We run small-parts assembly lines in our own plants and do our own repairs. We need a column-mounted pneumatic pick and place unit that takes a part off a belt, carries it sideways and sets it in a nest.

1. Quantity: 100 units a year. Aim for 2,500 euros a unit, assembled.
2. Payload 0.5 kg, 15 parts a minute, at least 300 mm sideways and 65 mm up and down.
3. Two parallel jaws, each moving 6 mm and pressing with 50 N. Our fingers bolt on with one M4 screw midway between two 3 mm pins that are 13 mm apart.
4. With the unit lowered, play at the jaw ends must stay within 0.5 mm in total.
5. Room, with hoses and in every position: 700 mm wide, 300 mm deep, 550 mm high. Belt and nests rise 100 mm above the table; the lowered jaws, without fingers, must stay above that.
6. It stands on our 15 mm steel tables. We tap M8 holes where you want them. One fitter must be able to lift it: 15 kg at most.
7. Supply: filtered air at 6 bar through an 8 mm tube, with peaks of 8 bar; 24 V DC, up to 4 W.
8. A fitter must be able to shift each sideways end position inwards by 20 mm. The unit reports both ends of the sideways and vertical strokes.
9. Our emergency stop cuts the current and dumps the air. No stroke may start, the lift may not fall and the part must stay gripped.
10. Dry, indoor hall with some dust, inside a guarded cell. Seals and end stops must be replaceable with hand tools while the column stays on the table.

---

**Strokes, time and forces**

I give the traverse 330 mm and the lift 75 mm, so that nests need not be placed exactly. A part takes four lift strokes and two traverses. At 300 and 500 mm/s that is 4 × 0.25 + 2 × 0.66 = 2.3 s. Eight moves with 0.15 s each for valves, starting and braking bring it to 3.5 s, against the 4 s allowed.

I estimate 3.5 kg moving sideways, payload included, and 1.5 kg moving up and down. The weights are small, so braking governs the traverse.

**Fitting the traverse into 700 mm**

A rod cylinder for even 300 mm needs about 380 mm of body and another 300 mm for its rod. That is 680 mm before any bracket, and it still needs a guide. A rodless cylinder has no rod that stands out. A magnetically coupled one has no slot to seal, but it can lose its carriage in a crash, so I take the slotted kind.

Its bore of 25 mm gives 491 mm² × 0.6 MPa = 295 N. The piston is 140 mm long, because the sealing band must be lifted past a 40 mm yoke and be back in its seat 32 mm beyond each end, before the piston seals. The barrel is 506 mm long, which leaves 3 mm between piston and cap at each end of travel.

The barrel is extruded 6063, hard anodised. Milling this slot, with its 45 degree sealing flanks, into solid bar 100 times a year would cost far more than a die. Pressure tries to open the slot, and the wall opposite acts as the hinge. At 8 bar that is 0.8 × 25 × 16.25 = 325 N·mm per mm, and the band's wedging on its flanks adds about 90; together they bend a 7.5 mm wall to about 45 MPa. I leave that wall whole and put the switch slot in a corner.

A polyurethane band seals the slot from inside and a thin steel band keeps dust out. Acetal guides at both ends of the yoke carry the two bands past it. The slot faces down, and an aluminium driver links the yoke to the carriage's chin. The carriage runs on a bought rail with two preloaded ball blocks.

At each end the carriage brings 0.5 × 3.5 × 0.5² = 0.44 J, and the piston adds 295 N × 9.5 mm = 2.8 J. A bought M12 absorber takes 6 J. It sits with an M4 stop screw in a block clamped to grooves in the barrel. The screw can come 24 mm further out before it leaves its thread, which covers the 20 mm of adjustment.

**Column and beam**

Steel tube of 4 mm wall for column and beam would add about 4 kg and go past the 15 kg. I take catalogue aluminium profile: 80 × 80 for the column, 40 × 80 for the beam. They are sawn, and their slots take brackets, valves and chain without welding. Four like brackets, two as feet and two behind the beam, make 400 a year. That suits sand casting in A356 with milled seats; a die-casting tool would not pay at the price aimed for.

**Lift and play at the jaws**

A plain cylinder beside a separate slide would use up depth, so one milled 6061 body holds the 20 mm bore and two 12 mm guide rods, 56 mm apart. It pushes with 188 N and lifts with 158 N, far more than the 15 N it carries. I keep 20 mm because the gripper needs it, and both then share piston O-ring and magnets.

Play decides the bushes. The rods have 0.02 mm of play, and the lowered jaw ends hang 220 mm below the body. With both pairs of bushes inside the body they would span 33 mm, and the jaws would rock 0.29 mm. I press the lower pair into the bottom plate. The span becomes 42 mm and the rocking 0.02 × (1 + 2 × 211.5 / 42) = 0.22 mm.

**Gripper**

A wedge drive would be short, but it loses force to sliding. I use two bell cranks with arms of 12 and 15 mm, so 5 mm of piston travel gives 6.1 mm a jaw, before play is taken off. Closing uses the rod side: 158 / 2 × 12 / 15 = 63 N a jaw, which leaves about 50 N after friction. At a friction of 0.2 two jaws hold 20 N, against a part of 5 N at rest. But the lift stops from 300 mm/s within the 1.5 mm that its dampers can give, at 0.3² / (2 × 0.0015) = 30 m/s² on average, and the part then needs 0.5 × (9.8 + 30) = 20 N. That leaves no reserve: the dampers must become thicker, or the fingers hold the part by its shape.

The cranks' forks slide on a 3 mm cross pin over 3 mm each, beside its chamfers. With 79 N that is about 800 MPa of contact pressure, so the pin is a hardened dowel and the cranks are case-hardened 16MnCr5, as are the jaws. The guide grooves of both jaws are ground in one setting after hardening, and the bronze guide bars are fitted to them and stay with their jaws. The dust cap is printed in PA12, since 100 a year do not repay a mould.

**Air, current and the emergency stop**

Three valves sit on one manifold behind the beam, where nothing hangs into the work area. At 500 mm/s the traverse draws 491 mm² × 500 mm/s × 7 bar absolute, about 103 l/min of free air. Both its ports are on the right cap, near the valves; a 4 mm duct in the barrel feeds the left side.

The traverse valve feeds both sides at rest, so the carriage starts against back pressure. The lift valve shuts both chambers at rest. The gripper valve stays as last switched, behind its own check valve. A second check valve sits between the traverse valve and the lift valve, since without it the lift could sink if the air failed while its valve is switched. It is 8 mm wide, so that the gripper's, of 5.5 mm, can be pressed in first through its seat. With one 1 W coil on in each valve and four switches of 10 mA, the unit draws 4 W.

Four 4 mm tubes and two switch leads reach the lift through a drag chain on the beam. The gripper's two tubes then hang in a free loop. Valves and switches plug into one distributor box with a single trunk connector.

**Assembly and repair**

The traverse is closed with its own cap screws and leak-tested before it goes on the beam; the end plates then hold both. The lift's piston rod goes through its seal stud first, so the spanner flats never touch the lip. Then come adapter, lift, bracket, gripper, chain and tubes. Before any repair the supply is dumped and the hand overrides bleed the air that the check valves hold back, first the lift valve's by turns, then the gripper valve's; lift and jaws move meanwhile. For new seals the traverse or lift comes off with hex keys while the column stays bolted down. Absorbers and stop screws unscrew in place.

**Check against the brief**

1. Volume: the processes suit 100 a year. Price: not costed; catalogue profiles, sand-cast brackets, the printed cap and shared seals serve it. Parts and hours have yet to be priced against the 2,500 euros.
2. Strokes: met, 330 and 75 mm. Payload: open at 0.5 kg until the lift stops more softly or the fingers hold by shape. Rate: 3.5 s by calculation, to be tested.
3. Jaws: travel missed as drawn, since play in lever slots, forks and pivots leaves 6.12 − 0.15 − 0.13 − 0.06 = 5.8 mm. The closer slots and forks of point 4 bring it to 5.99 mm, so the piston's travel must also grow by 0.1 mm. 50 N after friction is to be tested. The finger holes are as given.
4. Play: met by calculation with a part gripped, about 0.42 mm; missed with empty jaws, about 0.66 mm along their stroke. The lift rocks by only 0.22 mm, but 0.1 mm of height in the jaws' guide grooves would let each 12 mm wide jaw tip by another 2 × 0.1 × 28.5 / 12 = 0.48 mm at its end, and with its 0.06 mm of play in the body's slot that would make 0.76 mm. So the guide bars are fitted to the ground grooves with at most 0.03 mm of play in height, which gives 0.22 + 2 × 0.03 × 28.5 / 12 + 0.06 = 0.42 mm and costs extra work on each gripper. Along the jaws' stroke, the air takes up the levers' play once a part is gripped. Empty jaws can move there by 0.22 mm with the lift, 0.15 in their lever slots, 0.1 × 15 / 12 = 0.13 from the forks, 0.06 from the pivots and 2 × 0.03 × 28.5 / 16.5 = 0.10 by tipping, which makes 0.66 mm. Before release the lever slots and forks must be finished after hardening to at most 0.03 mm of play, which gives 0.22 + 0.03 + 0.04 + 0.06 + 0.10 = 0.45 mm. The rods' play counts 0.22 / 0.02 = 11 times at the jaw ends, so 0.004 mm more of it would use up the 0.05 mm then left; it is to be measured once the bushes are pressed in.
5. Room: met, about 615 × 250 × 496 mm with tubes and the lift lowered. With the lift raised at the right end, the gripper's hose loop widens this to about 660 mm at most: 300 mm of tube between ends 106 mm apart can reach out no further than √(150² − 53²) = 140 mm. The lowered jaws stay 114 mm above the table.
6. Mounting: met; two M8 screws reach 11 mm into the table. Mass: about 12 kg by estimate, to be weighed.
7. Supply: met, 8 mm fitting, 24 V, 4 W. Pressure parts are to be proved with water at 1.5 × 8 = 12 bar.
8. Adjustment and reporting: met, 24 mm and four switches.
9. Emergency stop: met by the valve functions. How long grip and lift hold depends on leakage, to be tested.
10. Repair: met for seals and end stops, though the gripper's pins must be driven out with a punch to reach its seals. Dust: to be tested, since the lift's guide rods have no wipers.

I accept some weak spots. The grip is timed, not sensed. The second check valve feeds both lift and gripper, so before release the lift's speed and the jaws' force have to be tested behind it. New guide bushes need a press. The lift ends on 2 mm rubber dampers, so its throttles must stay set. The front foot comes within 40 mm of the line of the jaws, which limits how far back a nest can reach.

design.py (build123d, millimetres) builds the pieces and their assembly, and ends with product, the parts list, where each made piece names the folder of its shop programs. Its other words: bodies: what moves as one, the first standing still; joins: how the copies of a body hold; joints: a tree, each at 0 in the pose drawn; stops: copies that meet at the end of a range; loops: pins that close a linkage; followers: pushed along until they touch; cables: drawn only; order: each copy with the way it comes from, and how far; show: about six seconds of the product at work; stands: false if it is held, hung or bolted down; mounted: what a wall, door or bench holds; along: threaded on before the wire is fixed; bends: pressed aside as the other moves; carries: the load of its use; yearly: how many are made in a year; spec: the ratings, loads, sizes and flows of such a product; drives: what moves each axis; tools: tool points with their payload. Part 1 of 4:

FILE: design.py
"""Column-mounted pneumatic pick and place unit: rodless traverse, guided lift and parallel gripper."""

from functools import cache
from math import atan2, cos, degrees, dist, pi, radians, sin, tan
from typing import NamedTuple

from build123d import *


# ---------------------------------------------------------------- kinds of feature

SIDES = {"+X": (1, 0, 0), "-X": (-1, 0, 0), "+Y": (0, 1, 0), "-Y": (0, -1, 0), "+Z": (0, 0, 1), "-Z": (0, 0, -1)}
G18 = 9.728  # G1/8 pipe thread, ISO 228
PITCH = {2.5: 0.45, 3: 0.5, 4: 0.7, 5: 0.8, 6: 1, 8: 1.25, G18: 0.907, 12: 1}
CORE = {2.5: 2.05, 3: 2.5, 4: 3.3, 5: 4.2, 6: 5, 8: 6.8, G18: 8.8, 12: 11}
CLEAR = {2.5: 2.9, 3: 3.4, 4: 4.5, 5: 5.5, 8: 9}
POINT = 0.3  # height of a drill's point, in diameters
FAR = 150  # a cut that reaches so far runs out of its piece
ACROSS = (-FAR, FAR)
BOTH = (-1, 1)
T_MOUTH, T_WIDTH, T_DEPTH, T_LIP, SWITCH_L = 5.2, 6.5, 4.5, 1.3, 24  # the usual T-slot for cylinder switches
C_MOUTH, C_BORE, C_DEPTH = 2.8, 4.2, 2.4  # the 4 mm C-slot for cylinder switches


class Holes(NamedTuple):
    """Like holes that enter from one side. Kinds: drilled, flat (a counterbore), tapped, reamed, bored, mouth (a lead-in alone)."""

    name: str
    kind: str
    side: str | tuple
    at: list
    d: float
    depth: float
    through: bool = False
    lead: float = 0

    @property
    def pilot(self):
        """Diameter and depth of the drilling that comes first."""
        if self.kind == "tapped":
            return CORE[self.d], self.depth + 2 * PITCH[self.d]
        if self.kind == "reamed":
            return round(self.d - (0.2 if self.d < 13 else 0.5), 1), self.depth + 1
        return self.d, self.depth


class Pocket(NamedTuple):
    """A pocket with corner radius r, cut from one side; without r, a step or a slot that runs through. Foot is the radius round its floor."""

    name: str
    side: str
    x: tuple
    y: tuple
    z: tuple
    r: float = 0
    foot: float = 0


def span(width, middle=0):
    return middle - width / 2, middle + width / 2


# ---------------------------------------------------------------- frame

GRID, PROFILE_R = 40, 4  # profile system 40 with slots of 8 for M8 slot nuts; column, beam and slot covers are sawn from its catalogue bars
SLOT_W, SLOT_LIP, SLOT_DEPTH = 8, 4.5, 12.25
SLOT_HALF = [(SLOT_W / 2, -1), (SLOT_W / 2, SLOT_LIP), (10, SLOT_LIP), (10, 7), (4.75, SLOT_DEPTH)]
CORNER_VOID, CORNER_VOID_IN = 5, 5
COLUMN_VOID = [(37, 7), (31.5, 7), (25, 13.5), (17, 13.5), (13.5, 17), (13.5, 25), (7, 31.5), (7, 37)]  # one quarter
BEAM_VOID = [(17, 7), (11.5, 7), (5, 13.5)]  # one quarter
COLUMN_H, COLUMN_CAP_T = 492, 4
PEG_D, PEG_L, PEG_LEAD = 5.8, 8, 2  # the cap's pegs stand clear in the column's core holes
PEG_RIBS, PEG_RIB_W, PEG_RIB_D = 6, 0.6, CORE[8] + 0.04  # their crush ribs take up the scatter of the holes, and are drawn as pressed in
BEAM_L = 568  # it is milled to the measured length of the closed traverse, since the end plates lie on both
ORIGIN = Vector(0, 0, 11)  # the middle of the column's foot; the table screws reach so far into the table
BEAM = ORIGIN + Vector(66, -60, 350)
BEAM_HOLES = [Holes("end plate screws", "tapped", side, [(s * BEAM_L / 2, 0, z) for z in span(GRID)], 8, 18) for s, side in zip(BOTH, ("-X", "+X"))]

GUSSET_LEG, GUSSET_W, GUSSET_WALL, GUSSET_WEB, GUSSET_DRAFT = 82, 40, 7.4, 5, 1.2
GUSSET_SCREW, GUSSET_SEAT, GUSSET_PIN, GUSSET_STOCK = 60, 5.4, 16, 2.5
GUSSET_HOLES = [
    Holes("washer seat", "flat", "+Y", [(GUSSET_SCREW, GUSSET_WALL, GUSSET_W / 2)], 18, GUSSET_WALL - GUSSET_SEAT),
    Holes("screw hole", "drilled", "+Y", [(GUSSET_SCREW, GUSSET_SEAT, GUSSET_W / 2)], CLEAR[8], GUSSET_SEAT, True),
    Holes("washer seat", "flat", "+X", [(GUSSET_WALL, GUSSET_SCREW, GUSSET_W / 2)], 18, GUSSET_WALL - GUSSET_SEAT),
    Holes("screw hole", "drilled", "+X", [(GUSSET_SEAT, GUSSET_SCREW, GUSSET_W / 2)], CLEAR[8], GUSSET_SEAT, True),
    Holes("pin holes", "drilled", "-Y", [(x, 0, GUSSET_W / 2) for x in span(2 * GUSSET_PIN, GUSSET_SCREW)], 3, GUSSET_WALL, True),
]
GUSSET_NOTCH = Pocket("sighting notch", "-X", (-FAR, GUSSET_WALL + 0.5), (GUSSET_LEG - 2.5, FAR), span(3.4, GUSSET_W / 2), 1.7)

# ---------------------------------------------------------------- traverse; its pieces are drawn about the bore's axis

BAR = 6
CAP_L = {-1: 24, 1: 38}  # the right cap reaches in as far as its stop block
AXIS = BEAM + Vector((CAP_L[-1] - CAP_L[1]) / 2, -GRID, GRID / 2)
CARRIAGE = Vector(124, AXIS.Y, AXIS.Z)
TRAVERSE_RANGE = (-230, 100)
BORE, BORE_PLAY = 25, 0.2  # the bore is used as extruded, within 0.1 each way
BORE_MOUTH, BORE_LEAD = 26.2, 20  # a cone of so many degrees at each end opens wider than the seals
CAP_FRONT, BARREL_H, BARREL_FRONT, RAIL_SEAT = -18, 40, -22, -21
BARREL_L = BEAM_L - sum(CAP_L.values())
KEY_W, KEY_H = SLOT_W - 0.3, 3  # a rib along the barrel's back lies in the beam's slot
MOUNT_SCREWS = [(y, z) for y in span(26) for z in span(31)]
TIE_SCREWS = [(y, z) for y in span(13) for z in span(30)]  # they hold the caps on the barrel, under the end plates
TIE_SCREW_L, TIE_SCREW_IN = {-1: 30, 1: 40}, 10
TIE_HEAD_ROOM = 6.2  # the counterbores for their heads keep a wall of 0.8 to the caps' screw notches
TIE_SCREW_SEAT = {s: length - TIE_SCREW_IN for s, length in TIE_SCREW_L.items()}
PORT_X, PORT_Z = 27, 7.5
DUCT_D, DUCT_Y = 4, 15.5  # the duct takes the air from the right cap to the left one
# The air wedges the sealing band between two flanks of 45 degrees, and its barbed keel snaps through the slot's throat
BARREL_SLOT, THROAT_W, THROAT_Z, FLANK, BAND_KEEL, BAND_BARB = 6.8, 6, (-14.2, -13.2), 3, -15.2, 0.3
BAND_LIFT, BAND_RAMP = 8.6, 32  # each band leaves its seat in two like arcs over so long a way
COVER_BAND_W, COVER_BAND_T, COVER_BAND_DROP = 14, 0.2, 4.4
STRIP_W, STRIP_T, STRIP_Y = 2, 1.5, 5.5  # magnetic strips hold the cover band
BARREL_SWITCH_Y = 15  # in the solid corner, away from the wall that hinges the slotted section
CLAMP_GROOVE_Y, CLAMP_GROOVE_DEPTH = (-20, -13.6), 4  # the stops' jaws bear on its front flank of 45 degrees

END_PLATE_T = 10
END_PLATE_FRONT = AXIS.Y + CAP_FRONT - BEAM.Y
END_PLATE_OUTLINE = [(GRID / 2, GRID), (END_PLATE_FRONT, GRID), (END_PLATE_FRONT, -17), (-GRID / 2, -GRID), (GRID / 2, -GRID)]
END_PLATE_HOLES = [
    Holes("beam screws", "drilled", "+X", [(END_PLATE_T / 2, 0, z) for z in span(GRID)], CLEAR[8], END_PLATE_T, True),
    Holes("mounting screws", "drilled", "+X", [(END_PLATE_T / 2, AXIS.Y - BEAM.Y + y, AXIS.Z - BEAM.Z + z) for y, z in MOUNT_SCREWS], CLEAR[4], END_PLATE_T, True),
    Holes("spare hole", "drilled", "+X", [(END_PLATE_T / 2, -37, -16)], 5, END_PLATE_T, True),
]

RAIL_W, RAIL_H, RAIL_PITCH, RAIL_SEAT_D, RAIL_SEAT_DEPTH, RAIL_PLUG_T = 22, 10, 28, 8, 4.5, 1.2
RAIL_L = BARREL_L - 2
RAIL_FRONT = RAIL_SEAT - RAIL_H
RAIL_SCREWS = [(k - 8.5) * RAIL_PITCH for k in range(18)]
BALL_D, BALL_Y = 2.4, -27
RAIL_POCKET = Pocket("rail seat", "-Y", span(BARREL_L + 2), (-FAR, RAIL_SEAT), (-RAIL_W / 2, RAIL_W / 2 + 0.1))  # the rail is pushed down on its lower edge
BARREL_HOLES = [Holes("rail screws", "tapped", "-Y", [(x, RAIL_SEAT, 0) for x in RAIL_SCREWS], 3, 5.3)]
BARREL_END_HOLES = [Holes("tie screws", "tapped", side, [(s * BARREL_L / 2, y, z) for y, z in TIE_SCREWS], 3, TIE_SCREW_IN + 1) for s, side in zip(BOTH, ("-X", "+X"))]

SPIGOT_D, SPIGOT_L, SPIGOT_RING, SPIGOT_ROOT, SPIGOT_LEAD = BORE - BORE_PLAY, 15, 11.2, 21.8, 0.8
RING_GROOVE = {1: 1.3, 1.5: 2, 2: 2.5}  # groove widths for O-ring cords
FACE_RING_DEPTH = 1.15  # seat of a 1.5 cord between two faces
BAND_SCREW_X, NEEDLE_X, BYPASS_Z, CROSS_X, CROSS_Z = 7, 4.5, 7, 17, 2
PIPE_D, PIPE_PRESS_D, PIPE_BORE, PIPE_SEAT, PIPE_L = 6, 6.03, 3.5, 8, 23
PIPE_PROFILE = [(2.6, -PIPE_SEAT), (PIPE_PRESS_D / 2, 0.8 - PIPE_SEAT), (PIPE_PRESS_D / 2, 0), (4, 0), (4, 1.5), (PIPE_D / 2, 1.5), (PIPE_D / 2, PIPE_L - 2), (2.4, PIPE_L)]
NEEDLE_L, NEEDLE_THREAD, NEEDLE_HEAD, NEEDLE_RING, NEEDLE_TIP_Z = 16, 5.6, 11, 12.9, 3.5  # from the tip
NEEDLE_PROFILE = [(0.5, 0), (1.2, 2.5), (1.2, NEEDLE_THREAD), (1.5, NEEDLE_THREAD), (2, NEEDLE_THREAD + 0.5), (2, NEEDLE_HEAD), (2.9, NEEDLE_HEAD), (2.9, NEEDLE_L)]
NEEDLE_GROOVES = [(3, (NEEDLE_HEAD - 1.3, NEEDLE_HEAD)), (4.4, span(RING_GROOVE[1], NEEDLE_RING))]
NEEDLE_SLOT = Pocket("screwdriver slot", "+Z", ACROSS, span(1.2), (NEEDLE_L - 1.2, FAR))


def cap_pockets(s):
    """Notches in the outer face of the left (-1) or right (1) end cap."""
    return [Pocket("screw notch", "+X" if s > 0 else "-X", sorted((s * (CAP_L[s] - 4), s * FAR)), (-FAR, y + 2.6), span(5.2, z), 2.6) for y, z in MOUNT_SCREWS if y < 0]


def cap_holes(s):
    """Holes of the left (-1) or right (1) end cap."""
    inner, outer = ("-X", "+X")[::s]
    end, nose, top = s * CAP_L[s], -s * SPIGOT_L, BARREL_H / 2
    holes = [
        Holes("tie screw heads", "flat", outer, [(end, y, z) for y, z in TIE_SCREWS], TIE_HEAD_ROOM, CAP_L[s] - TIE_SCREW_SEAT[s]),
        Holes("tie screws", "drilled", outer, [(end, y, z) for y, z in TIE_SCREWS], CLEAR[3], CAP_L[s], True),
        Holes("mounting threads", "tapped", outer, [(end, y, z) for y, z in MOUNT_SCREWS], 4, 11.2),
        Holes("cushion pipe seat", "reamed", inner, [(nose, 0, 0)], PIPE_D, PIPE_SEAT + 0.5, lead=0.3),
        Holes("main passage", "drilled", inner, [(nose, 0, 0)], 5, SPIGOT_L + (PORT_X if s > 0 else CROSS_X) + 2.5),
        Holes("cushion bypass", "drilled", inner, [(nose, 0, BYPASS_Z)], 2, SPIGOT_L + NEEDLE_X),
        Holes("duct seal seat", "flat", inner, [(0, DUCT_Y, PORT_Z)], 7.3, FACE_RING_DEPTH),
        Holes("cushion screw head", "flat", "+Z", [(s * NEEDLE_X, 0, top)], 6, 6.5, lead=0.3),
        Holes("cushion screw", "tapped", "+Z", [(s * NEEDLE_X, 0, top - 6.5)], 4, 5.8),
        Holes("needle chamber", "drilled", "+Z", [(s * NEEDLE_X, 0, top - 6.5)], CORE[4], 8.5),
        Holes("needle seat", "drilled", "+Z", [(s * NEEDLE_X, 0, top - 6.5)], 1.8, 12.5),
        Holes("band screw", "tapped", "-Z", [(-s * BAND_SCREW_X, 0, -BORE / 2)], 3, 5.7),
    ]
    if s < 0:
        return holes + [
            Holes("plug", "tapped", "+Y", [(-CROSS_X, top, CROSS_Z)], 5, 6.3),
            Holes("cross passage", "drilled", "+Y", [(-CROSS_X, top, CROSS_Z)], CORE[5], top + 1),
            Holes("slanted duct", "drilled", (CROSS_X, 3.7, 4.2), [(0, DUCT_Y, PORT_Z)], 3.5, CROSS_X + 1),
        ]
    return holes + [
        Holes("G1/8 ports", "tapped", "-Y", [(PORT_X, CAP_FRONT, z) for z in span(2 * PORT_Z)], G18, 7),
        Holes("duct", "drilled", inner, [(0, DUCT_Y, PORT_Z)], 3.5, PORT_X),
        Holes("upper port passage", "drilled", "-Y", [(PORT_X, CAP_FRONT, PORT_Z)], 4.2, DUCT_Y - CAP_FRONT + 1),
        Holes("lower port passage", "drilled", "-Y", [(PORT_X, CAP_FRONT, -PORT_Z)], 3.5, -CAP_FRONT),
        Holes("plug", "tapped", "-Z", [(PORT_X, 0, -top)], 5, 6.3),
        Holes("cross passage", "drilled", "-Z", [(PORT_X, 0, -top)], CORE[5], top),
    ]


# Piston, yoke, band guides, driver and band locks
PISTON_L, PISTON_D, PISTON_SEAL, PISTON_RING, CUSHION_SEAL, PISTON_COLLAR = 140, 24, 63.5, 55, 67, 18.5
SUPPORT_RING_W, SUPPORT_RING_T = 5.6, 1.5
PISTON_GROOVES = [(17, span(6, PISTON_SEAL)), (BORE - BORE_PLAY - 2 * SUPPORT_RING_T, span(SUPPORT_RING_W + 0.2, PISTON_RING))]
CUSHION_BORE, CUSHION_DEPTH, CUSHION_GROOVE = 7, 23, (10, span(3, CUSHION_SEAL))
YOKE_L, YOKE_W, YOKE_Z, BLADE_W, BLADE_Z, TUNNEL_W = 40, 18.6, (-24, 1.5), 5, (-20.6, -9.5), 9.6
TUNNEL_Z = BAND_KEEL + BAND_LIFT - 0.4  # the guides carry both bands 0.4 clear of the yoke
RAMP_R, RAMP_Z = 50, -2.6
YOKE_SCREWS = [(x, y) for x in span(26) for y in span(14.2)]
YOKE_SCREW_Z, MAGNET_Z, DISC_MAGNET = 4.5, 5.5, (10, 5)
PISTON_NOTCH = Pocket("yoke seat", "-Z", span(YOKE_L + 0.1), ACROSS, (-FAR, YOKE_Z[1]))
PISTON_HOLES = [
    Holes("screw heads", "flat", "+Z", [(x, y, PISTON_D / 2) for x, y in YOKE_SCREWS], 5, PISTON_D / 2 - YOKE_SCREW_Z),
    Holes("yoke screws", "drilled", "-Z", [(x, y, YOKE_Z[1]) for x, y in YOKE_SCREWS], CLEAR[2.5], YOKE_SCREW_Z - YOKE_Z[1], True),
    Holes("magnet seat", "flat", "+Z", [(0, 0, PISTON_D / 2)], DISC_MAGNET[0] + 0.1, PISTON_D / 2 - MAGNET_Z),
]
SHOE_L, SHOE_W, SHOE_T, SHOE_Y, SHOE_Z = 22, 4, 2, 1.15, -16.8
BAND_GUIDE_L, GUIDE_KEY_D, GUIDE_KEY_NECK, GUIDE_KEY_X, GUIDE_KEY_Z = 21, 5, 3, 16, -15  # a round key hangs each guide in the blade's end
YOKE_POCKETS = [
    Pocket("band tunnel", "+Z", ACROSS, span(TUNNEL_W), (TUNNEL_Z, FAR)),
    Pocket("blade", "+Y", ACROSS, (BLADE_W / 2, FAR), BLADE_Z),
    Pocket("blade", "-Y", ACROSS, (-FAR, -BLADE_W / 2), BLADE_Z),
    *[Pocket("room for the bore", side, ACROSS, sorted((s * 7, s * FAR)), (BLADE_Z[1] - 3, BLADE_Z[1] + 2)) for s, side in zip(BOTH, ("-Y", "+Y"))],
    *[Pocket("key neck", "+Y", sorted((s * (GUIDE_KEY_X - 1.6), s * FAR)), span(BLADE_W + 0.6), span(GUIDE_KEY_NECK + 0.2, GUIDE_KEY_Z), GUIDE_KEY_NECK / 2 + 0.1) for s in BOTH],
    Pocket("shoe seat", "+Y", span(SHOE_L + 0.4), (SHOE_Y, BLADE_W / 2), span(SHOE_W + 0.4, SHOE_Z), SHOE_W / 2 + 0.2),
    Pocket("shoe seat", "-Y", span(SHOE_L + 0.4), (-BLADE_W / 2, -SHOE_Y), span(SHOE_W + 0.4, SHOE_Z), SHOE_W / 2 + 0.2),
]
YOKE_HOLES = [
    Holes("piston screws", "tapped", "+Z", [(x, y, YOKE_Z[1]) for x, y in YOKE_SCREWS], 2.5, 5.7),
    Holes("key seats", "flat", "+Y", [(x, BLADE_W / 2, GUIDE_KEY_Z) for x in span(2 * GUIDE_KEY_X)], GUIDE_KEY_D + 0.2, BLADE_W, True),
]
CHIN_Y, CHIN_Z = -13, (-37, -20.6)
DRIVER_L, DRIVER_W, DRIVER_Z, CHANNEL_Z = 116, 20, (-35, CHIN_Z[1]), -25.7
SCRAPER_T, SCRAPER_X, SCRAPER_Z = 3, 54.5, (-26.7, -19.9)  # past each end of its hump a scraper presses the cover band on the barrel
TANG_W, TANG_FRONT, TANG_TOP = 28, -28, -29.5  # the driver's tang lies in a slot under the carriage
DRIVER_SCREWS = [(x, -21) for x in span(15)]
DRIVER_POCKETS = [
    Pocket("fork", "+Z", span(YOKE_L + 0.1), ACROSS, (YOKE_Z[0] - 0.3, FAR)),
    Pocket("band channel", "+Z", ACROSS, span(COVER_BAND_W + 0.6), (CHANNEL_Z, FAR)),
    Pocket("tang", "+Z", ACROSS, (-FAR, -DRIVER_W / 2), (TANG_TOP, FAR)),
    *[Pocket("scraper seat", "+Z", span(SCRAPER_T + 0.1, x), ACROSS, (SCRAPER_Z[0], FAR)) for x in span(2 * SCRAPER_X)],
    *[Pocket("thin end", "-Z", sorted((s * TANG_W, s * FAR)), ACROSS, (-FAR, TANG_TOP + 0.5)) for s in BOTH],
]
DRIVER_HOLES = [Holes("screws", "drilled", "-Z", [(x, y, DRIVER_Z[0]) for x, y in DRIVER_SCREWS], CLEAR[4], TANG_TOP - DRIVER_Z[0], True)]
BAND_SQUEEZE = 0.4  # each lock squeezes the sealing band against the spigot, and backs it under the cap's O-ring
LOCK_L, LOCK_W, LOCK_H, BAND_CLAMP_T = 13, BARREL_SLOT - 0.3, BARREL_H / 2 + BAND_KEEL + BAND_SQUEEZE, 1.52
LOCK_HOLES = [Holes("screw", "drilled", "+Z", [(0, 0, LOCK_H)], CLEAR[3], LOCK_H, True)]

CARRIAGE_L, CARRIAGE_FRONT, CARRIAGE_WEB, CHIN_BEVEL = 104, -45, RAIL_FRONT - 4, 15
ABSORBER_Y, ABSORBER_Z, STOP_Y, STOP_PIN_OUT = -24.5, -29, -39, 0.5
BALL_UNIT_L, BALL_UNIT_W, BALL_UNIT_X, WIPER_L = 46, 40, span(56), 5  # two blocks straddle the rail, each preloaded by its maker
BALL_SCREW_X, BALL_SCREW_Z, BALL_SCREW_Y, BALL_THREAD_L = span(28), 15, CARRIAGE_FRONT + 3.2, 4.5
BALL_SCREWS = [unit + x for unit in BALL_UNIT_X for x in BALL_SCREW_X]
ADAPTER_SCREWS = [*span(68), *span(24)]
SLEEVE_D, SLEEVE_L = 9, 4  # centring sleeves in H7 seats
SLEEVE_SEAT = SLEEVE_L / 2 + 0.1
CARRIAGE_POCKETS = [
    Pocket("guide seat", "+Y", ACROSS, (CARRIAGE_WEB, FAR), (-BALL_UNIT_W / 2, FAR)),  # both blocks are pushed against its shoulder
    Pocket("room for the barrel", "+Y", ACROSS, (CARRIAGE_WEB + 3, FAR), (CHIN_Z[1], CHIN_Z[1] + 6)),
    Pocket("slot for the driver", "-Z", span(TANG_W + 0.1), ACROSS, (-FAR, TANG_TOP)),
    *[Pocket("screw groove", "-Y", ACROSS, (-FAR, BALL_SCREW_Y), span(5.8, z)) for z in span(2 * BALL_SCREW_Z)],
]
CARRIAGE_HOLES = [
    Holes("ball unit screws", "drilled", "-Y", [(x, BALL_SCREW_Y, z) for z in span(2 * BALL_SCREW_Z) for x in BALL_SCREWS], CLEAR[3], CARRIAGE_WEB - BALL_SCREW_Y, True),
    Holes("sleeve seats", "bored", "-Y", [(x, CARRIAGE_FRONT, 0) for x in ADAPTER_SCREWS[:2]], SLEEVE_D, SLEEVE_SEAT, lead=0.3),
    Holes("adapter screws", "tapped", "-Y", [(x, CARRIAGE_FRONT, 0) for x in ADAPTER_SCREWS], 5, CARRIAGE_WEB - CARRIAGE_FRONT, True),
    Holes("driver screws", "tapped", "-Z", [(x, y, TANG_TOP) for x, y in DRIVER_SCREWS], 4, CHIN_Z[1] - TANG_TOP, True),
    *[
        holes
        for x, side in zip(span(CARRIAGE_L), ("-X", "+X"))
        for holes in (
            Holes("anvil head", "flat", side, [(x, ABSORBER_Y, ABSORBER_Z)], 11, 6),
            Holes("anvil", "tapped", side, [(x, ABSORBER_Y, ABSORBER_Z)], 6, 18),
            Holes("stop pin", "reamed", side, [(x, STOP_Y, 0)], 4.97, 10 - STOP_PIN_OUT, lead=0.3),
        )
    ],
]

# The clamp screw squeezes two teeth into the barrel's grooves, whose flanks draw the stop's web tight on the rail
STOP_L, STOP_FRONT, STOP_REAR, STOP_TOP, STOP_BEVEL, STOP_CORNER = 18, -43, CLAMP_GROOVE_Y[1] - 0.4, 15.5, 6, 2.5
TOOTH_ROOT, TOOTH_TIP = BARREL_H / 2 + 1, BARREL_H / 2 - CLAMP_GROOVE_DEPTH + 0.5
TOOTH = [(STOP_REAR, TOOTH_TIP), *[(CLAMP_GROOVE_Y[0] + BARREL_H / 2 - z, z) for z in (TOOTH_TIP, TOOTH_ROOT)]]
STOP_FACES = span(BARREL_L - 2 * STOP_L, AXIS.X)  # the teeth butt on the end cap; stop screw and absorber set the stroke
STOP_SCREW_L = 60
STOP_SCREW_OUT = STOP_FACES[1] - (CARRIAGE.X + TRAVERSE_RANGE[1] + CARRIAGE_L / 2 + STOP_PIN_OUT)
ABSORBER_L, ABSORBER_OUT, ABSORBER_STROKE, ABSORBER_TIP_L = 59, 6, 10, 11
CLAMP_TOP, CLAMP_SEAT, CLAMP_HEEL, CLAMP_SCREW_Y = 25, 20.8, 2, -36.5
STOP_HOLES = [
    Holes("M12 x 1 for the shock absorber", "tapped", "+X", [(STOP_L / 2, ABSORBER_Y, ABSORBER_Z)], 12, STOP_L, True),
    Holes("stop screw", "tapped", "+X", [(STOP_L / 2, STOP_Y, 0)], 4, STOP_L, True),
    Holes("clamp screw", "tapped", "+Z", [(0, CLAMP_SCREW_Y, STOP_TOP)], 4, 8),
]
CLAMP_HOLES = [
    Holes("screw head", "flat", "+Z", [(0, CLAMP_SCREW_Y, CLAMP_TOP)], 7.6, CLAMP_TOP - CLAMP_SEAT),
    Holes("clamp screw", "drilled", "+Z", [(0, CLAMP_SCREW_Y, CLAMP_TOP)], CLEAR[4], CLAMP_TOP - TOOTH_TIP, True),
]

# ---------------------------------------------------------------- lift; its pieces are drawn about the piston rod

LIFT_W, LIFT_D, LIFT_H, LIFT_PLATE_T, ADAPTER_T = 78, 30, 110, 10, 10
LIFT = Vector(CARRIAGE.X, AXIS.Y + CARRIAGE_FRONT - ADAPTER_T - LIFT_D / 2, AXIS.Z - 35)
LIFT_STROKE, ROD_D, GUIDE_D, GUIDE_X = 75, 8, 12, span(56)
LIFT_BORE, ROD_PLAY, GUIDE_PLAY = 20, 0.04, 0.02
RIB_W, RIB_H = 12, 3
LIFT_SCREWS = [(x, z) for x in span(29) for z in span(36, 31)]
LIFT_SLEEVES, LIFT_SCREW_SUNK = LIFT_SCREWS[::3], 8
PLATE_SCREWS = [(x, y) for x in span(31) for y in (-3, 6)]
BUSH_D, BUSH_L, BUSH_SEAT, ROD_BUSH_D, ROD_BUSH_L, BUSH_PRESS = 14, 12, 33, 10, 7, 0.045
PLATE_BUSH_SEAT, BUSH_PILOT = 9, BUSH_D + 0.07  # the lower bushes are pressed into the lower plate and pilot it in the body; grease lies above them
BUSH_CLOSING = 0.03  # the bushes are drawn as pressed in; they are bored larger by what the press takes off their bores
LIFT_SPIGOT_L, LIFT_SPIGOT_D, PLATE_SCREW_SUNK = 6, LIFT_BORE - 0.06, 3.5
ROD_SEAL_D, ROD_SEAL_H, ROD_SEAL_MOUTH, ROD_SEAL_Z = 12, 4, 9.5, (-6.5, -2.1)  # a closed groove holds the seal, above the reach of the rod's flats
LIFT_MOUTH = (20.8, LIFT_BORE, FACE_RING_DEPTH, 30)  # the piston goes in from below, where a cone leads its O-ring into the bore
LIFT_SWITCH_Y, LIFT_SWITCH_Z, ROD_MAGNET = 9.5, 14, (6, 6)  # the switches read a magnet in the right guide rod
LIFT_PORT_Y, SPARE_PORT_X, POST_X = -9.5, -9.5, span(44)
LIFT_PASSAGES = [(2, -7.8), (-7.9, -1.5)]
FRONT_SLOT_Y, SIDE_SLOT_X = T_DEPTH - LIFT_D / 2 - RIB_H, LIFT_W / 2 - T_DEPTH
LIFT_POCKETS = [
    Pocket("front, left of the rib", "-Y", (-FAR, -RIB_W / 2), (-FAR, -LIFT_D / 2), ACROSS),
    Pocket("front, right of the rib", "-Y", (RIB_W / 2, FAR), (-FAR, -LIFT_D / 2), ACROSS),
    Pocket("front switch slot", "-Y", span(T_MOUTH), (-FAR, FRONT_SLOT_Y), ACROSS),
    Pocket("side switch slot", "+X", (SIDE_SLOT_X, FAR), span(T_MOUTH, LIFT_SWITCH_Y), ACROSS),
]
LIFT_UNDERCUTS = [
    Pocket("T of the front slot", "-Y", span(T_WIDTH), (FRONT_SLOT_Y - T_DEPTH + T_LIP, FRONT_SLOT_Y), ACROSS),
    Pocket("T of the side slot", "+X", (SIDE_SLOT_X, LIFT_W / 2 - T_LIP), span(T_WIDTH, LIFT_SWITCH_Y), ACROSS),
]
LIFT_HOLES = [
    Holes("cylinder bore", "reamed", "-Z", [(0, 0, 0)], LIFT_BORE, LIFT_H, True),
    Holes("cylinder bore", "mouth", "+Z", [(0, 0, LIFT_H - FACE_RING_DEPTH)], LIFT_BORE, 1, lead=0.4),
    Holes("guide rod bores", "drilled", "-Z", [(x, 0, 0) for x in GUIDE_X], 13, LIFT_H, True),
    Holes("bush seats", "bored", "-Z", [(x, 0, 0) for x in GUIDE_X], BUSH_D, BUSH_SEAT),
    Holes("bush pilots", "bored", "-Z", [(x, 0, 0) for x in GUIDE_X], BUSH_PILOT, BUSH_SEAT - BUSH_L, lead=0.5),
    Holes("mounting screw heads", "flat", "-Y", [(x, -LIFT_D / 2, z) for x, z in LIFT_SCREWS], 9, LIFT_SCREW_SUNK),
    Holes("mounting screws", "drilled", "+Y", [(x, LIFT_D / 2, z) for x, z in LIFT_SCREWS], CLEAR[5], LIFT_D, True),
    Holes("sleeve seats", "bored", "+Y", [(x, LIFT_D / 2, z) for x, z in LIFT_SLEEVES], SLEEVE_D, SLEEVE_SEAT, lead=0.3),
    *[Holes("O-ring seat", "bored", side, [(0, 0, z)], 24, FACE_RING_DEPTH) for z, side in ((0, "-Z"), (LIFT_H, "+Z"))],
    *[Holes("plate screws", "tapped", side, [(x, y, z) for x, y in PLATE_SCREWS], 3, 6.3) for z, side in ((0, "-Z"), (LIFT_H, "+Z"))],
    Holes("side threads", "tapped", "-X", [(-LIFT_W / 2, y, z) for _, z in LIFT_SCREWS[:2] for y in span(22)], 4, 6),
    Holes("side centring holes", "flat", "-X", [(-LIFT_W / 2, 0, z) for _, z in LIFT_SCREWS[:2]], 5, 2),
]


def lift_plate_step(s):
    """The rebate along the rear edge of the lower (-1) or upper (1) end plate."""
    return Pocket("rebate", "+Z" if s > 0 else "-Z", ACROSS, (LIFT_D / 2 - 4.5, FAR), sorted((s * (LIFT_PLATE_T - 4), s * FAR)))


def lift_plate_holes(s):
    """Holes of the lower (-1) or upper (1) end plate."""
    outer, inner = ("+Z", "-Z")[::s]
    face, mid, nose = s * LIFT_PLATE_T, s * LIFT_PLATE_T / 2, -s * LIFT_SPIGOT_L
    holes = [
        Holes("screw heads", "flat", outer, [(x, y, face) for x, y in PLATE_SCREWS], 6, PLATE_SCREW_SUNK),
        Holes("screws", "drilled", outer, [(x, y, face) for x, y in PLATE_SCREWS], CLEAR[3], LIFT_PLATE_T, True),
        Holes("M5 port", "tapped", "+X", [(LIFT_W / 2, LIFT_PORT_Y, mid)], 5, 5.3),
        Holes("port passage", "drilled", "+X", [(LIFT_W / 2, LIFT_PORT_Y, mid)], 3.3, LIFT_W / 2 - 1),
        Holes("passages to the bore", "drilled", inner, [(x, y, nose) for x, y in LIFT_PASSAGES], 2, LIFT_SPIGOT_L + LIFT_PLATE_T / 2),
        Holes("spare M5 port", "tapped", "-Y", [(SPARE_PORT_X, -LIFT_D / 2, mid)], 5, 6.3),
        Holes("spare port passage", "drilled", "-Y", [(SPARE_PORT_X, -LIFT_D / 2, mid)], CORE[5], LIFT_D / 2),
        Holes("test port", "tapped", "-Y", [(GUIDE_X[1], -LIFT_D / 2, mid)], 3, 3.8),
        Holes("side thread", "tapped", "-X", [(-LIFT_W / 2, LIFT_PORT_Y, mid)], 4, 5),
        *[Holes("vent" if s > 0 else "side hole", "drilled", side, [(x, 0, mid)], 3, LIFT_W / 2 - GUIDE_X[1] if s > 0 else 2) for x, side in zip(span(LIFT_W), ("-X", "+X"))],
    ]
    if s > 0:
        return holes + [
            Holes("vents", "drilled", inner, [(x, 0, 0) for x in span(60)], 2, LIFT_PLATE_T / 2),
            Holes("posts", "tapped", outer, [(x, 0, face) for x in POST_X], 4, LIFT_PLATE_T, True),
        ]
    return holes + [
        Holes("guide rods", "drilled", inner, [(x, 0, 0) for x in GUIDE_X], GUIDE_D + 0.5, LIFT_PLATE_T, True),
        Holes("guide bush seats", "bored", inner, [(x, 0, 0) for x in GUIDE_X], BUSH_D, PLATE_BUSH_SEAT, lead=0.3),
        Holes("piston rod", "drilled", inner, [(0, 0, nose)], ROD_D + 0.5, LIFT_SPIGOT_L + LIFT_PLATE_T, True),
        Holes("rod bush seat", "bored", inner, [(0, 0, nose)], ROD_BUSH_D, ROD_BUSH_L, lead=0.3),
        Holes("rod seal mouth", "flat", outer, [(0, 0, face)], ROD_SEAL_MOUTH, ROD_SEAL_H, lead=0.4),
    ]


ADAPTER_W, ADAPTER_Z = 92, (CHIN_Z[0], 34)
ADAPTER_HOLES = [
    Holes("screw heads", "flat", "-Y", [(x, -ADAPTER_T, 0) for x in ADAPTER_SCREWS], 9.2, 5.5),
    Holes("carriage screws", "drilled", "-Y", [(x, -ADAPTER_T, 0) for x in ADAPTER_SCREWS], CLEAR[5], ADAPTER_T, True),
    Holes("sleeve seats", "bored", "+Y", [(x, 0, 0) for x in ADAPTER_SCREWS[:2]], SLEEVE_D, SLEEVE_SEAT, lead=0.3),
    Holes("sleeve seats", "bored", "-Y", [(x, -ADAPTER_T, LIFT.Z - AXIS.Z + z) for x, z in LIFT_SLEEVES], SLEEVE_D, SLEEVE_SEAT, lead=0.3),
    Holes("lift screws", "tapped", "-Y", [(x, -ADAPTER_T, LIFT.Z - AXIS.Z + z) for x, z in LIFT_SCREWS], 5, ADAPTER_T, True),
]

DAMPER_D, DAMPER_T, RING_MAGNET = 13, 2, (19, 13, 2)  # the ring magnets serve the spare switch slot in front
LIFT_PISTON_L = LIFT_H - LIFT_STROKE - 2 * (LIFT_SPIGOT_L + DAMPER_T)
LIFT_PISTON_Z = LIFT_SPIGOT_L + DAMPER_T
SMALL_PISTON_D, SMALL_PISTON_ROOT, MAGNET_HUB_D, MAGNET_HUB_L = LIFT_BORE - 0.2, 16.6, RING_MAGNET[1] - 0.1, 2.5  # lift and gripper alike
YOKE_PLATE_T, YOKE_PLATE_CORNER, ROD_SEAT, ROD_SCREW_SUNK = 10, 3, 1.5, 5.3
YOKE_PLATE_TOP = -LIFT_PLATE_T - LIFT_STROKE - 1.5  # room for the damper to give
ROD_END_Z = YOKE_PLATE_TOP - ROD_SEAT
GUIDE_L, ROD_L, ROD_STUD_L = 122, LIFT_PISTON_Z - ROD_END_Z, 12
ROD_RELIEF = (4.6, (ROD_L, ROD_L + 2))  # thread locker seals the M6 stud in the piston
ROD_END_HOLE = Holes("end screw", "tapped", "-Z", [(0, 0, 0)], 5, 10.5)
ROD_MAGNET_Z = LIFT_SWITCH_Z - ROD_MAGNET[1] / 2
ROD_MAGNET_HOLE = Holes("magnet", "drilled", "+Z", [(0, 0, GUIDE_L)], ROD_MAGNET[0] + 0.1, ROD_END_Z + GUIDE_L - ROD_MAGNET_Z)
ROD_FLATS = [Pocket("spanner flat", "-Z", ACROSS, sorted((s * 3.5, s * FAR)), (-FAR, 5)) for s in BOTH]
ANGLE_SCREWS = [(x, y) for x in span(29) for y in span(20)]
ANGLE_SLEEVES = ANGLE_SCREWS[::3]
YOKE_PLATE_HOLES = [
    Holes("guide rod seats", "bored", "+Z", [(x, 0, 0) for x in GUIDE_X], GUIDE_D, ROD_SEAT, lead=0.3),
    Holes("piston rod seat", "flat", "+Z", [(0, 0, 0)], ROD_D + 0.3, ROD_SEAT, lead=0.3),
    Holes("rod screws", "drilled", "+Z", [(x, 0, 0) for x in (0, *GUIDE_X)], CLEAR[5], YOKE_PLATE_T, True),
    Holes("screw heads", "flat", "-Z", [(x, 0, -YOKE_PLATE_T) for x in (0, *GUIDE_X)], 9.2, ROD_SCREW_SUNK),
    Holes("bracket screws", "tapped", "-Z", [(x, y, -YOKE_PLATE_T) for x, y in ANGLE_SCREWS], 4, YOKE_PLATE_T, True),
    Holes("dowels", "reamed", "-Z", [(x, 0, -YOKE_PLATE_T) for x, _ in ANGLE_SLEEVES], 3.97, 6, lead=0.3),
    Holes("front threads", "tapped", "-Y", [(x, -LIFT_D / 2, -YOKE_PLATE_T / 2) for x in span(64)], 4, 5),
]

POST_D, POST_L, POST_STUD_L = 6.35, 25, 8  # stock bar for 5.5 across
POST_RELIEF = (3, (-1.3, 0))
POST_HOLE = Holes("plate screw", "tapped", "+Z", [(0, 0, POST_L)], 4, 8.5)
POST_FLATS = [Pocket("spanner flat", "-Z", sorted((s * 2.75, s * FAR)), ACROSS, (-1, 5)) for s in BOTH]

# ---------------------------------------------------------------- gripper; its pieces are drawn from the middle of its top

ANGLE_W, ANGLE_Y, ANGLE_H, ANGLE_TOP_T, ANGLE_LEG_T, ANGLE_CORNER = 96, (-18, 30), 71, 8, 9, 9
ANGLE_FACE = ANGLE_Y[1] - ANGLE_LEG_T
ANGLE = LIFT + Vector(0, 0, YOKE_PLATE_TOP - YOKE_PLATE_T)
GRIPPER_W, GRIPPER_D, GRIPPER_H, GRIPPER_DROP, GRIPPER_CORNER = 54, 26, 63.5, 32, 1.5
GRIPPER = ANGLE + Vector(0, ANGLE_FACE - GRIPPER_D / 2, -GRIPPER_DROP)
GRIPPER_SCREW_X, GRIPPER_SCREW_Z, GRIPPER_PORTS = span(25), -7, (-13, -24)
ANGLE_POCKETS = [
    Pocket("inside", "-Y", ACROSS, (-FAR, ANGLE_FACE), (-FAR, -ANGLE_TOP_T)),
    *[Pocket("slot", "+Y", span(5, x), (ANGLE_FACE - 0.5, FAR), span(12, 5.5 - GRIPPER_DROP), 2.5) for x in GRIPPER_SCREW_X],
]
ANGLE_HOLES = [
    Holes("yoke screws", "drilled", "+Z", [(x, y, 0) for x, y in ANGLE_SCREWS], CLEAR[4], ANGLE_TOP_T, True),
    Holes("dowels", "reamed", "+Z", [(x, 0, 0) for x, _ in ANGLE_SLEEVES], 4.03, ANGLE_TOP_T, True, 0.3),
    Holes("spare holes", "drilled", "+Y", [(x, ANGLE_Y[1], -16) for x in span(40)], CLEAR[5], ANGLE_LEG_T, True),
    Holes("front thread", "tapped", "-Y", [(38, ANGLE_Y[0], -ANGLE_TOP_T / 2)], 4, 5),
    Holes("gripper screws", "drilled", "-Y", [(x, ANGLE_FACE, GRIPPER_SCREW_Z - GRIPPER_DROP) for x in GRIPPER_SCREW_X], CLEAR[4], ANGLE_LEG_T, True),
    Holes("sleeve seats", "bored", "-Y", [(x, ANGLE_FACE, GRIPPER_SCREW_Z - GRIPPER_DROP) for x in GRIPPER_SCREW_X], SLEEVE_D, SLEEVE_SEAT, lead=0.3),
]

# Piston, flange, levers and jaw guide
NECK_W, NECK_D, NECK_Z = 52, 24, -45
GRIP_STROKE, GRIP_BORE_TOP, GRIP_BOSS_L, GRIP_PISTON_L = 5, -12, 1, 5
GRIP_PISTON_TOP = GRIP_BORE_TOP - GRIP_STROKE - GRIP_BOSS_L
GRIP_RING_Z = GRIP_PISTON_TOP - GRIP_PISTON_L / 2
FLANGE_TOP = GRIP_PISTON_TOP - GRIP_PISTON_L - MAGNET_HUB_L
FLANGE_BORE, FLANGE_L, FLANGE_EDGE, FLANGE_OUTER_RING, FLANGE_INNER_RING = 21, 10, 0.3, -3, -6.5
FLANGE_D, FLANGE_GROOVE, FLANGE_ROD_GROOVE = FLANGE_BORE - 0.06, (18.6, span(RING_GROOVE[1.5], FLANGE_OUTER_RING)), (10.4, span(RING_GROOVE[1.5], FLANGE_INNER_RING))
CIRCLIP_BORE, CIRCLIP_GROOVE = 22, (23, (FLANGE_TOP - FLANGE_L - 1.1, FLANGE_TOP - FLANGE_L))  # DIN 472, 22 x 1
# The bore narrows by two cones, so that each O-ring passes the slots, the groove and the lower port unsqueezed; the flange's collar stops on the outer cone
SEAL_LEAD, COLLAR_D = 30, CIRCLIP_BORE - 0.1
GRIP_CONES = [(CIRCLIP_BORE, FLANGE_BORE, FLANGE_TOP - FLANGE_L + 1.6), (FLANGE_BORE, LIFT_BORE, FLANGE_TOP + 2.4)]  # wide, narrow, and the z of the wide end
FLANGE_PROFILE = [
    (COLLAR_D / 2 - FLANGE_EDGE, -FLANGE_L),
    (COLLAR_D / 2, FLANGE_EDGE - FLANGE_L),
    *[(d / 2, GRIP_CONES[0][2] - FLANGE_TOP + (CIRCLIP_BORE - d) / 2 / tan(radians(SEAL_LEAD))) for d in (COLLAR_D, FLANGE_D)],
    (FLANGE_D / 2, -FLANGE_EDGE),
    (FLANGE_D / 2 - FLANGE_EDGE, 0),
]
PIVOT_X, PIVOT_Z, LEVER_ARM, LEVER_W, LEVER_HUB_D, LEVER_NECK, LEVER_BALL_D = 12, -48.5, 15, 11.9, 7.6, 3.6, 6
FORK_L, FORK_H, FORK_SLOT, FORK_Y, TONGUE_T, CROSS_PIN_D = 13.3, 7, 3.1, 1.7, 3, 3
CROSS_PIN_Z = PIVOT_Z - GRIP_STROKE / 2
LEVER_SWING = degrees(atan2(GRIP_STROKE / 2, PIVOT_X))
JAW_STROKE = 2 * LEVER_ARM * sin(radians(LEVER_SWING))
JAW_X = PIVOT_X + JAW_STROKE / 2
GRIP_ROD_END = CROSS_PIN_Z - 3.5
# The tongue is cut in a nose that passes freely through the rod's O-ring; behind it a fine-turned cone leads the greased ring on (ISO 3601-2)
NOSE_D, NOSE_LEAD, TONGUE_ROOT = 6.8, 15, CROSS_PIN_Z + 6
NOSE_END = TONGUE_ROOT + 0.5
GRIP_PISTON_PROFILE = [
    (NOSE_D / 2 - 0.3, GRIP_ROD_END),
    (NOSE_D / 2, GRIP_ROD_END + 0.3),
    (NOSE_D / 2, NOSE_END),
    ((ROD_D - ROD_PLAY) / 2, NOSE_END + (ROD_D - ROD_PLAY - NOSE_D) / 2 / tan(radians(NOSE_LEAD))),
    ((ROD_D - ROD_PLAY) / 2, FLANGE_TOP),
    (MAGNET_HUB_D / 2, FLANGE_TOP),
    (MAGNET_HUB_D / 2, FLANGE_TOP + MAGNET_HUB_L),
    (SMALL_PISTON_D / 2, FLANGE_TOP + MAGNET_HUB_L),
    (SMALL_PISTON_D / 2, GRIP_PISTON_TOP - 0.3),
    (SMALL_PISTON_D / 2 - 0.3, GRIP_PISTON_TOP),
    (4, GRIP_PISTON_TOP),
    (4, GRIP_PISTON_TOP + GRIP_BOSS_L),
]
GRIP_PISTON_GROOVE = (SMALL_PISTON_ROOT, span(RING_GROOVE[2], GRIP_RING_Z))
TONGUE_FLATS = [Pocket("tongue", "-Z", ACROSS, sorted((s * TONGUE_T / 2, s * FAR)), (-FAR, TONGUE_ROOT)) for s in BOTH]
CROSS_PIN_HOLE = Holes("cross pin", "reamed", "+Y", [(0, TONGUE_T / 2, CROSS_PIN_Z)], CROSS_PIN_D - 0.03, TONGUE_T, True)
LEVER_POCKETS = [
    Pocket("fork", "+Y", (-FAR, 2.2 - PIVOT_X), (FORK_Y - 0.3, FAR), span(FORK_SLOT), FORK_SLOT / 2),
    Pocket("room for the other lever", "-Y", (-FAR, -4.5), (-FAR, FORK_Y), ACROSS),
    *[Pocket("room for the guide bar", side, ACROSS, sorted((s * 3.9, s * FAR)), (-FAR, -5)) for s, side in zip(BOTH, ("-Y", "+Y"))],
]
LEVER_BORE = 4.04
JAW_T, JAW_FINGER, JAW_HEEL, JAW_TOP, JAW_CHIN, JAW_TIP, JAW_HOLE_Z, JAW_FOOT = 12, (-5, 9), -7.5, -58.5, -70, -92, -81, 0.76
GUIDE_BAR_T, GUIDE_BAR_Y, GUIDE_BAR_SUNK = 4, (4.2, 11.35), 2.6
GUIDE_BAR_PLAY = 0.03  # at most, in height: the jaws' grooves are ground after hardening, and the bars fitted to them
GUIDE_BAR_L, GUIDE_BAR_SCREWS = NECK_W - 2, [(x, 8.3) for x in span(36)]
BAR_HEAD_ROOM = 5.5  # DIN 974 for M2.5; each seat is open to the bar's outer edge
GUIDE_BAR_POCKETS = [Pocket("screw head seat", "-Z", span(BAR_HEAD_ROOM, x), (y - BAR_HEAD_ROOM / 2, FAR), (-FAR, GUIDE_BAR_SUNK - GUIDE_BAR_T), BAR_HEAD_ROOM / 2) for x, y in GUIDE_BAR_SCREWS]
GUIDE_BAR_HOLES = [Holes("screws", "drilled", "-Z", [(x, y, GUIDE_BAR_SUNK - GUIDE_BAR_T) for x, y in GUIDE_BAR_SCREWS], CLEAR[2.5], GUIDE_BAR_T - GUIDE_BAR_SUNK, True)]
JAW_POCKETS = [
    Pocket("lever slot", "+Z", span(LEVER_BALL_D + 0.15), ACROSS, (PIVOT_Z - LEVER_ARM - LEVER_BALL_D / 2 - 0.4, FAR), foot=JAW_FOOT),
    Pocket("gripping face", "-X", (-FAR, JAW_FINGER[0]), ACROSS, (-FAR, JAW_CHIN), foot=JAW_FOOT),
    *[Pocket("guide groove", side, ACROSS, sorted((s * 3.4, s * FAR)), span(GUIDE_BAR_T + GUIDE_BAR_PLAY, -GRIPPER_H - GUIDE_BAR_T / 2), foot=JAW_FOOT) for s, side in zip(BOTH, ("-Y", "+Y"))],
]
JAW_HOLES = [
    Holes("finger screw", "drilled", "+X", [(JAW_FINGER[1], 0, JAW_HOLE_Z)], 4.3, JAW_FINGER[1] - JAW_FINGER[0], True, 0.4),
    Holes("finger pins", "drilled", "+X", [(JAW_FINGER[1], 0, z) for z in span(13, JAW_HOLE_Z)], 3, 5),
]
GRIPPER_SLOT_Y, SNAP_X, SNAP_L, SNAP_W = span(8), span(12.8), 3.2, 2.6
GRIPPER_POCKETS = [
    Pocket("jaw guide", "-Z", ACROSS, span(JAW_T + 0.06), (-FAR, JAW_TOP + 0.2)),
    Pocket("lever room", "-Z", span(46), span(JAW_T + 0.06), (JAW_TOP, PIVOT_Z + 5), 3.3),
    *[Pocket("switch slot", "-X", (-FAR, C_DEPTH / 2 - GRIPPER_W / 2), span(C_MOUTH, y), (NECK_Z - 3, FAR), C_MOUTH / 2) for y in GRIPPER_SLOT_Y],
    *[Pocket("snap groove", side, span(SNAP_L + SNAP_W, x), sorted((s * (NECK_D / 2 - 0.7), s * FAR)), span(SNAP_W, PIVOT_Z), SNAP_W / 2) for s, side in zip(BOTH, ("-Y", "+Y")) for x in SNAP_X],
]
GRIPPER_HOLES = [
    Holes("cylinder bore", "bored", "-Z", [(0, 0, -GRIPPER_H)], LIFT_BORE, GRIPPER_H + GRIP_BORE_TOP),
    Holes("flange seat", "bored", "-Z", [(0, 0, -GRIPPER_H)], FLANGE_BORE, GRIPPER_H + GRIP_CONES[1][2]),
    Holes("circlip bore", "bored", "-Z", [(0, 0, -GRIPPER_H)], CIRCLIP_BORE, GRIPPER_H + GRIP_CONES[0][2], lead=0.3),
    Holes("switch slots", "drilled", "+Z", [(C_DEPTH - GRIPPER_W / 2, y, 0) for y in GRIPPER_SLOT_Y], C_BORE, 40),
    Holes("sleeve seats", "bored", "+Y", [(x, GRIPPER_D / 2, GRIPPER_SCREW_Z) for x in GRIPPER_SCREW_X], SLEEVE_D, SLEEVE_SEAT, lead=0.3),
    Holes("mounting threads", "tapped", "+Y", [(x, GRIPPER_D / 2, GRIPPER_SCREW_Z) for x in GRIPPER_SCREW_X], 4, 12.5),
    Holes("mounting holes", "drilled", "+Y", [(x, GRIPPER_D / 2, GRIPPER_SCREW_Z) for x in GRIPPER_SCREW_X], CORE[4], GRIPPER_D, True),
    Holes("front counterbores", "flat", "-Y", [(x, -GRIPPER_D / 2, GRIPPER_SCREW_Z) for x in GRIPPER_SCREW_X], 5.5, 3),
    Holes("pivots", "reamed", "-Y", [(x, -NECK_D / 2, PIVOT_Z) for x in span(2 * PIVOT_X)], 3.97, NECK_D, True, 0.3),
    Holes("guide bar screws", "tapped", "-Z", [(x, s * y, -GRIPPER_H) for x, y in GUIDE_BAR_SCREWS for s in BOTH], 2.5, 5.5),
    Holes("M5 ports", "tapped", "+X", [(GRIPPER_W / 2, 0, z) for z in GRIPPER_PORTS], 5, 5.3),
    Holes("port passages", "drilled", "+X", [(GRIPPER_W / 2, 0, z) for z in GRIPPER_PORTS], 1.8, (GRIPPER_W - LIFT_BORE) / 2 + 0.5),
]
DUST_CAP_H, DUST_CAP_WALL, DUST_CAP_PLAY, DUST_CAP_BARB = 24, 1.25, 0.25, 0.6
PRY_NOTCH = (8, 1.5)  # in the cap's rear rim, for a screwdriver

# ---------------------------------------------------------------- drag chain and its plate

LINKS, LINK_PITCH, LINK_H, LINK_W, LINK_INSIDE, LINK_BAR, LINK_PIN_D, LINK_BEND = 15, 28.5, 20, 24, 14, 2, 8.5, 50
CHAIN_REACH, CHAIN_END_L, CHAIN_END_FLOOR, RELIEF_X = 65, 31, 3.3, 21
CHAIN_END_SCREWS = span(11, RELIEF_X)
RELIEF_W, RELIEF_Z, RELIEF_T, TIE_W = 12.4, (-9, 4.1), 0.6, 2.5  # a tie straps the tubes to a saddle in each end piece
CHAIN_FOOT = 0.25  # the end pieces hold the links so far off beam and plate

CHAIN = Vector(70, BEAM.Y, BEAM.Z + GRID + LINK_H / 2 + CHAIN_FOOT)
CHAIN_PLATE = LIFT + Vector(0, 0, LIFT_H + LIFT_PLATE_T + POST_L)
CHAIN_TOP = Vector(CHAIN.X + CHAIN_REACH, BEAM.Y, CHAIN_PLATE.Z - LINK_H / 2 - CHAIN_FOOT)
CHAIN_R = (CHAIN_TOP.Z - CHAIN.Z) / 2
CHAIN_PLATE_X, CHAIN_PLATE_Y, CHAIN_PLATE_T = (-29, 43), (-10, 124), 4.76
CHAIN_PLATE_HOLES = [
    Holes("post screws", "drilled", "+Z", [(x, 0, CHAIN_PLATE_T) for x in POST_X], 4.3, CHAIN_PLATE_T, True),
    Holes("chain end screws", "tapped", "+Z", [(CHAIN_TOP.X - LIFT.X + x, BEAM.Y - LIFT.Y, CHAIN_PLATE_T) for x in CHAIN_END_SCREWS], 4, CHAIN_PLATE_T, True),
]
LEFT_COVER_L, RIGHT_COVER_L = 297, 247
CHAIN_NUT_L, CHAIN_NUT_W, CHAIN_NUT_T = 22, 13, 4.76  # one strip in the beam's slot takes both screws of the fixed end
CHAIN_NUT_HOLES = [Holes("chain end screws", "tapped", "+Z", [(x - RELIEF_X, 0, CHAIN_NUT_T) for x in CHAIN_END_SCREWS], 4, CHAIN_NUT_T, True)]

# ---------------------------------------------------------------- valves and distributor behind the beam

MANIFOLD = Vector(284, BEAM.Y + GRID / 2, BEAM.Z)
MANIFOLD_L, MANIFOLD_T, MANIFOLD_H, GALLERY_Z = 66, 15, 54, 13
VALVE_X, VALVE_W, VALVE_T, VALVE_PORT_Z, VALVE_SCREW_Z, VALVE_PLUG_Z = (-14, 0, 14), 13, 24, span(14), span(44), 34
CHECK_D, CHECK_L, CHECK_X = 5.5, 7.3, -10.6  # between the lift's valve and the gripper's, which is the last on the gallery
LIFT_CHECK_D, LIFT_CHECK_L, LIFT_CHECK_X = 8, 10, 2  # between the traverse's valve and the lift's; the smaller one goes in first, through its seat
MANIFOLD_SCREWS = [(-27, GRID / 2), (27, -GRID / 2)]
MANIFOLD_HOLES = [
    Holes("G1/8 supply port", "tapped", "+X", [(MANIFOLD_L / 2, MANIFOLD_T / 2, 0)], G18, 7),
    Holes("supply gallery", "drilled", "+X", [(MANIFOLD_L / 2, MANIFOLD_T / 2, 0)], 8.4, MANIFOLD_L / 2 - VALVE_X[2] + 1.7),
    Holes("lift check valve seat", "reamed", "+X", [(MANIFOLD_L / 2, MANIFOLD_T / 2, 0)], LIFT_CHECK_D - 0.03, MANIFOLD_L / 2 - LIFT_CHECK_X + 0.5),
    Holes("lift gallery", "drilled", "+X", [(MANIFOLD_L / 2, MANIFOLD_T / 2, 0)], 6.5, MANIFOLD_L / 2 - VALVE_X[1] + 2.5),
    Holes("check valve seat", "reamed", "+X", [(MANIFOLD_L / 2, MANIFOLD_T / 2, 0)], CHECK_D - 0.03, MANIFOLD_L / 2 - CHECK_X + 0.5),
    Holes("gripper gallery", "drilled", "+X", [(MANIFOLD_L / 2, MANIFOLD_T / 2, 0)], 5, MANIFOLD_L / 2 + VALVE_X[2] + 2),
    Holes("M5 exhaust ports", "tapped", "+X", [(MANIFOLD_L / 2, MANIFOLD_T / 2, z) for z in span(2 * GALLERY_Z)], 5, 5.3),
    Holes("exhaust galleries", "drilled", "+X", [(MANIFOLD_L / 2, MANIFOLD_T / 2, z) for z in span(2 * GALLERY_Z)], CORE[5], MANIFOLD_L / 2 + VALVE_X[2] + 1.8),
    Holes("valve ports", "drilled", "+Y", [(x, MANIFOLD_T, z) for x in VALVE_X for z in (-GALLERY_Z, 0, GALLERY_Z)], 3.3, MANIFOLD_T / 2),
    Holes("valve screws", "tapped", "+Y", [(x, MANIFOLD_T, z) for x in VALVE_X for z in VALVE_SCREW_Z], 3, 7),
    Holes("mounting screws", "drilled", "+Y", [(x, MANIFOLD_T, z) for x, z in MANIFOLD_SCREWS], CLEAR[4], MANIFOLD_T, True),
]
BOX = Vector(180, MANIFOLD.Y, BEAM.Z - GRID / 2)
BOX_L, BOX_H, BOX_SCREW_X = 110, 34, span(100)
BOX_SOCKETS = [(x, z) for z in span(14)[::-1] for x in (-21, -7, 7, 21)]
BOX_TRUNK_X, BOX_TRUNK_D, PLUG_L = -35.5, 16, 22

STUD_L = {5: 4, G18: 5}  # of M5 and G1/8 fittings
# Fittings: thread, diameter, length, tube; on throttles also the height, length and offset of the tube socket
FITTING_4, FITTING_6, SUPPLY_FITTING, GRIPPER_FITTING = (5, 9, 17, 4), (5, 11, 18, 6), (G18, 13, 18, 8), (5, 9.5, 30, 4)
SMALL_THROTTLE, LARGE_THROTTLE, SWIVEL_THROTTLE = (5, 9, 25, 4, 7, 19, 0), (G18, 13.8, 26, 6, 7, 18, 0), (G18, 13.8, 26, 6, 9, 26, 12.5)


# ================================================================ shared features


def facing(point, side):
    """The place at a point whose z looks to that side."""
    return Location(Plane(Vector(point), z_dir=SIDES.get(side, side)))


def block(x, y, z, mode=Mode.ADD):
    with Locations((min(x), min(y), min(z))):
        return Box(*(abs(b - a) for a, b in (x, y, z)), align=Align.MIN, mode=mode)


def rod(d, z, mode=Mode.ADD):
    with Locations((0, 0, sum(z) / 2)):
        return Cylinder(d / 2, abs(z[1] - z[0]), mode=mode)


def hexagon(flats, z, mode=Mode.ADD):
    with BuildSketch(Plane.XY.offset(z[0])) as outline:
        RegularPolygon(flats / 2, 6, major_radius=False)
    extrude(outline.sketch, z[1] - z[0], mode=mode)


def spun(profile, bore=0, mode=Mode.ADD):
    """Revolves an outer profile of (radius, z) about z."""
    with BuildSketch(Plane.XZ) as section:
        Polygon((bore / 2, profile[0][1]), *profile, (bore / 2, profile[-1][1]), align=None)
    revolve(section.sketch, Axis.Z, mode=mode)


def groove(root, z, axis=Axis.Z):
    with BuildSketch(Plane.XZ if axis == Axis.Z else Plane.YX) as section:
        with Locations((root / 2, sum(z) / 2)):
            Rectangle(5, abs(z[1] - z[0]), align=(Align.MIN, Align.CENTER))
    revolve(section.sketch, axis, mode=Mode.SUBTRACT)


def chamfered(d, z, lead):
    """The profile of a cylinder with a lead-in at each end."""
    return [(d / 2 - lead, z[0]), (d / 2, z[0] + lead), (d / 2, z[1] - lead), (d / 2 - lead, z[1])]


def lead_in(wide, narrow, z, angle):
    """The profile of a cone that narrows a bore toward +z."""
    return [(wide / 2, z), (narrow / 2, z + (wide - narrow) / 2 / tan(radians(angle)))]


def drill(*table):
    for holes in table:
        with BuildPart(mode=Mode.PRIVATE) as room:
            r, (core, deep) = holes.d / 2, holes.pilot
            rod(holes.d, (-holes.depth, 0))
            if holes.lead:
                spun([(r, -holes.lead), (r + holes.lead, 0)])
            if holes.kind not in ("flat", "bored", "mouth") and not holes.through:
                rod(core, (-deep, 0))
                with Locations((0, 0, -deep - POINT * core / 2)):
                    Cone(0, core / 2, POINT * core)
        add([facing(point, holes.side) * room.part for point in holes.at], mode=Mode.SUBTRACT)
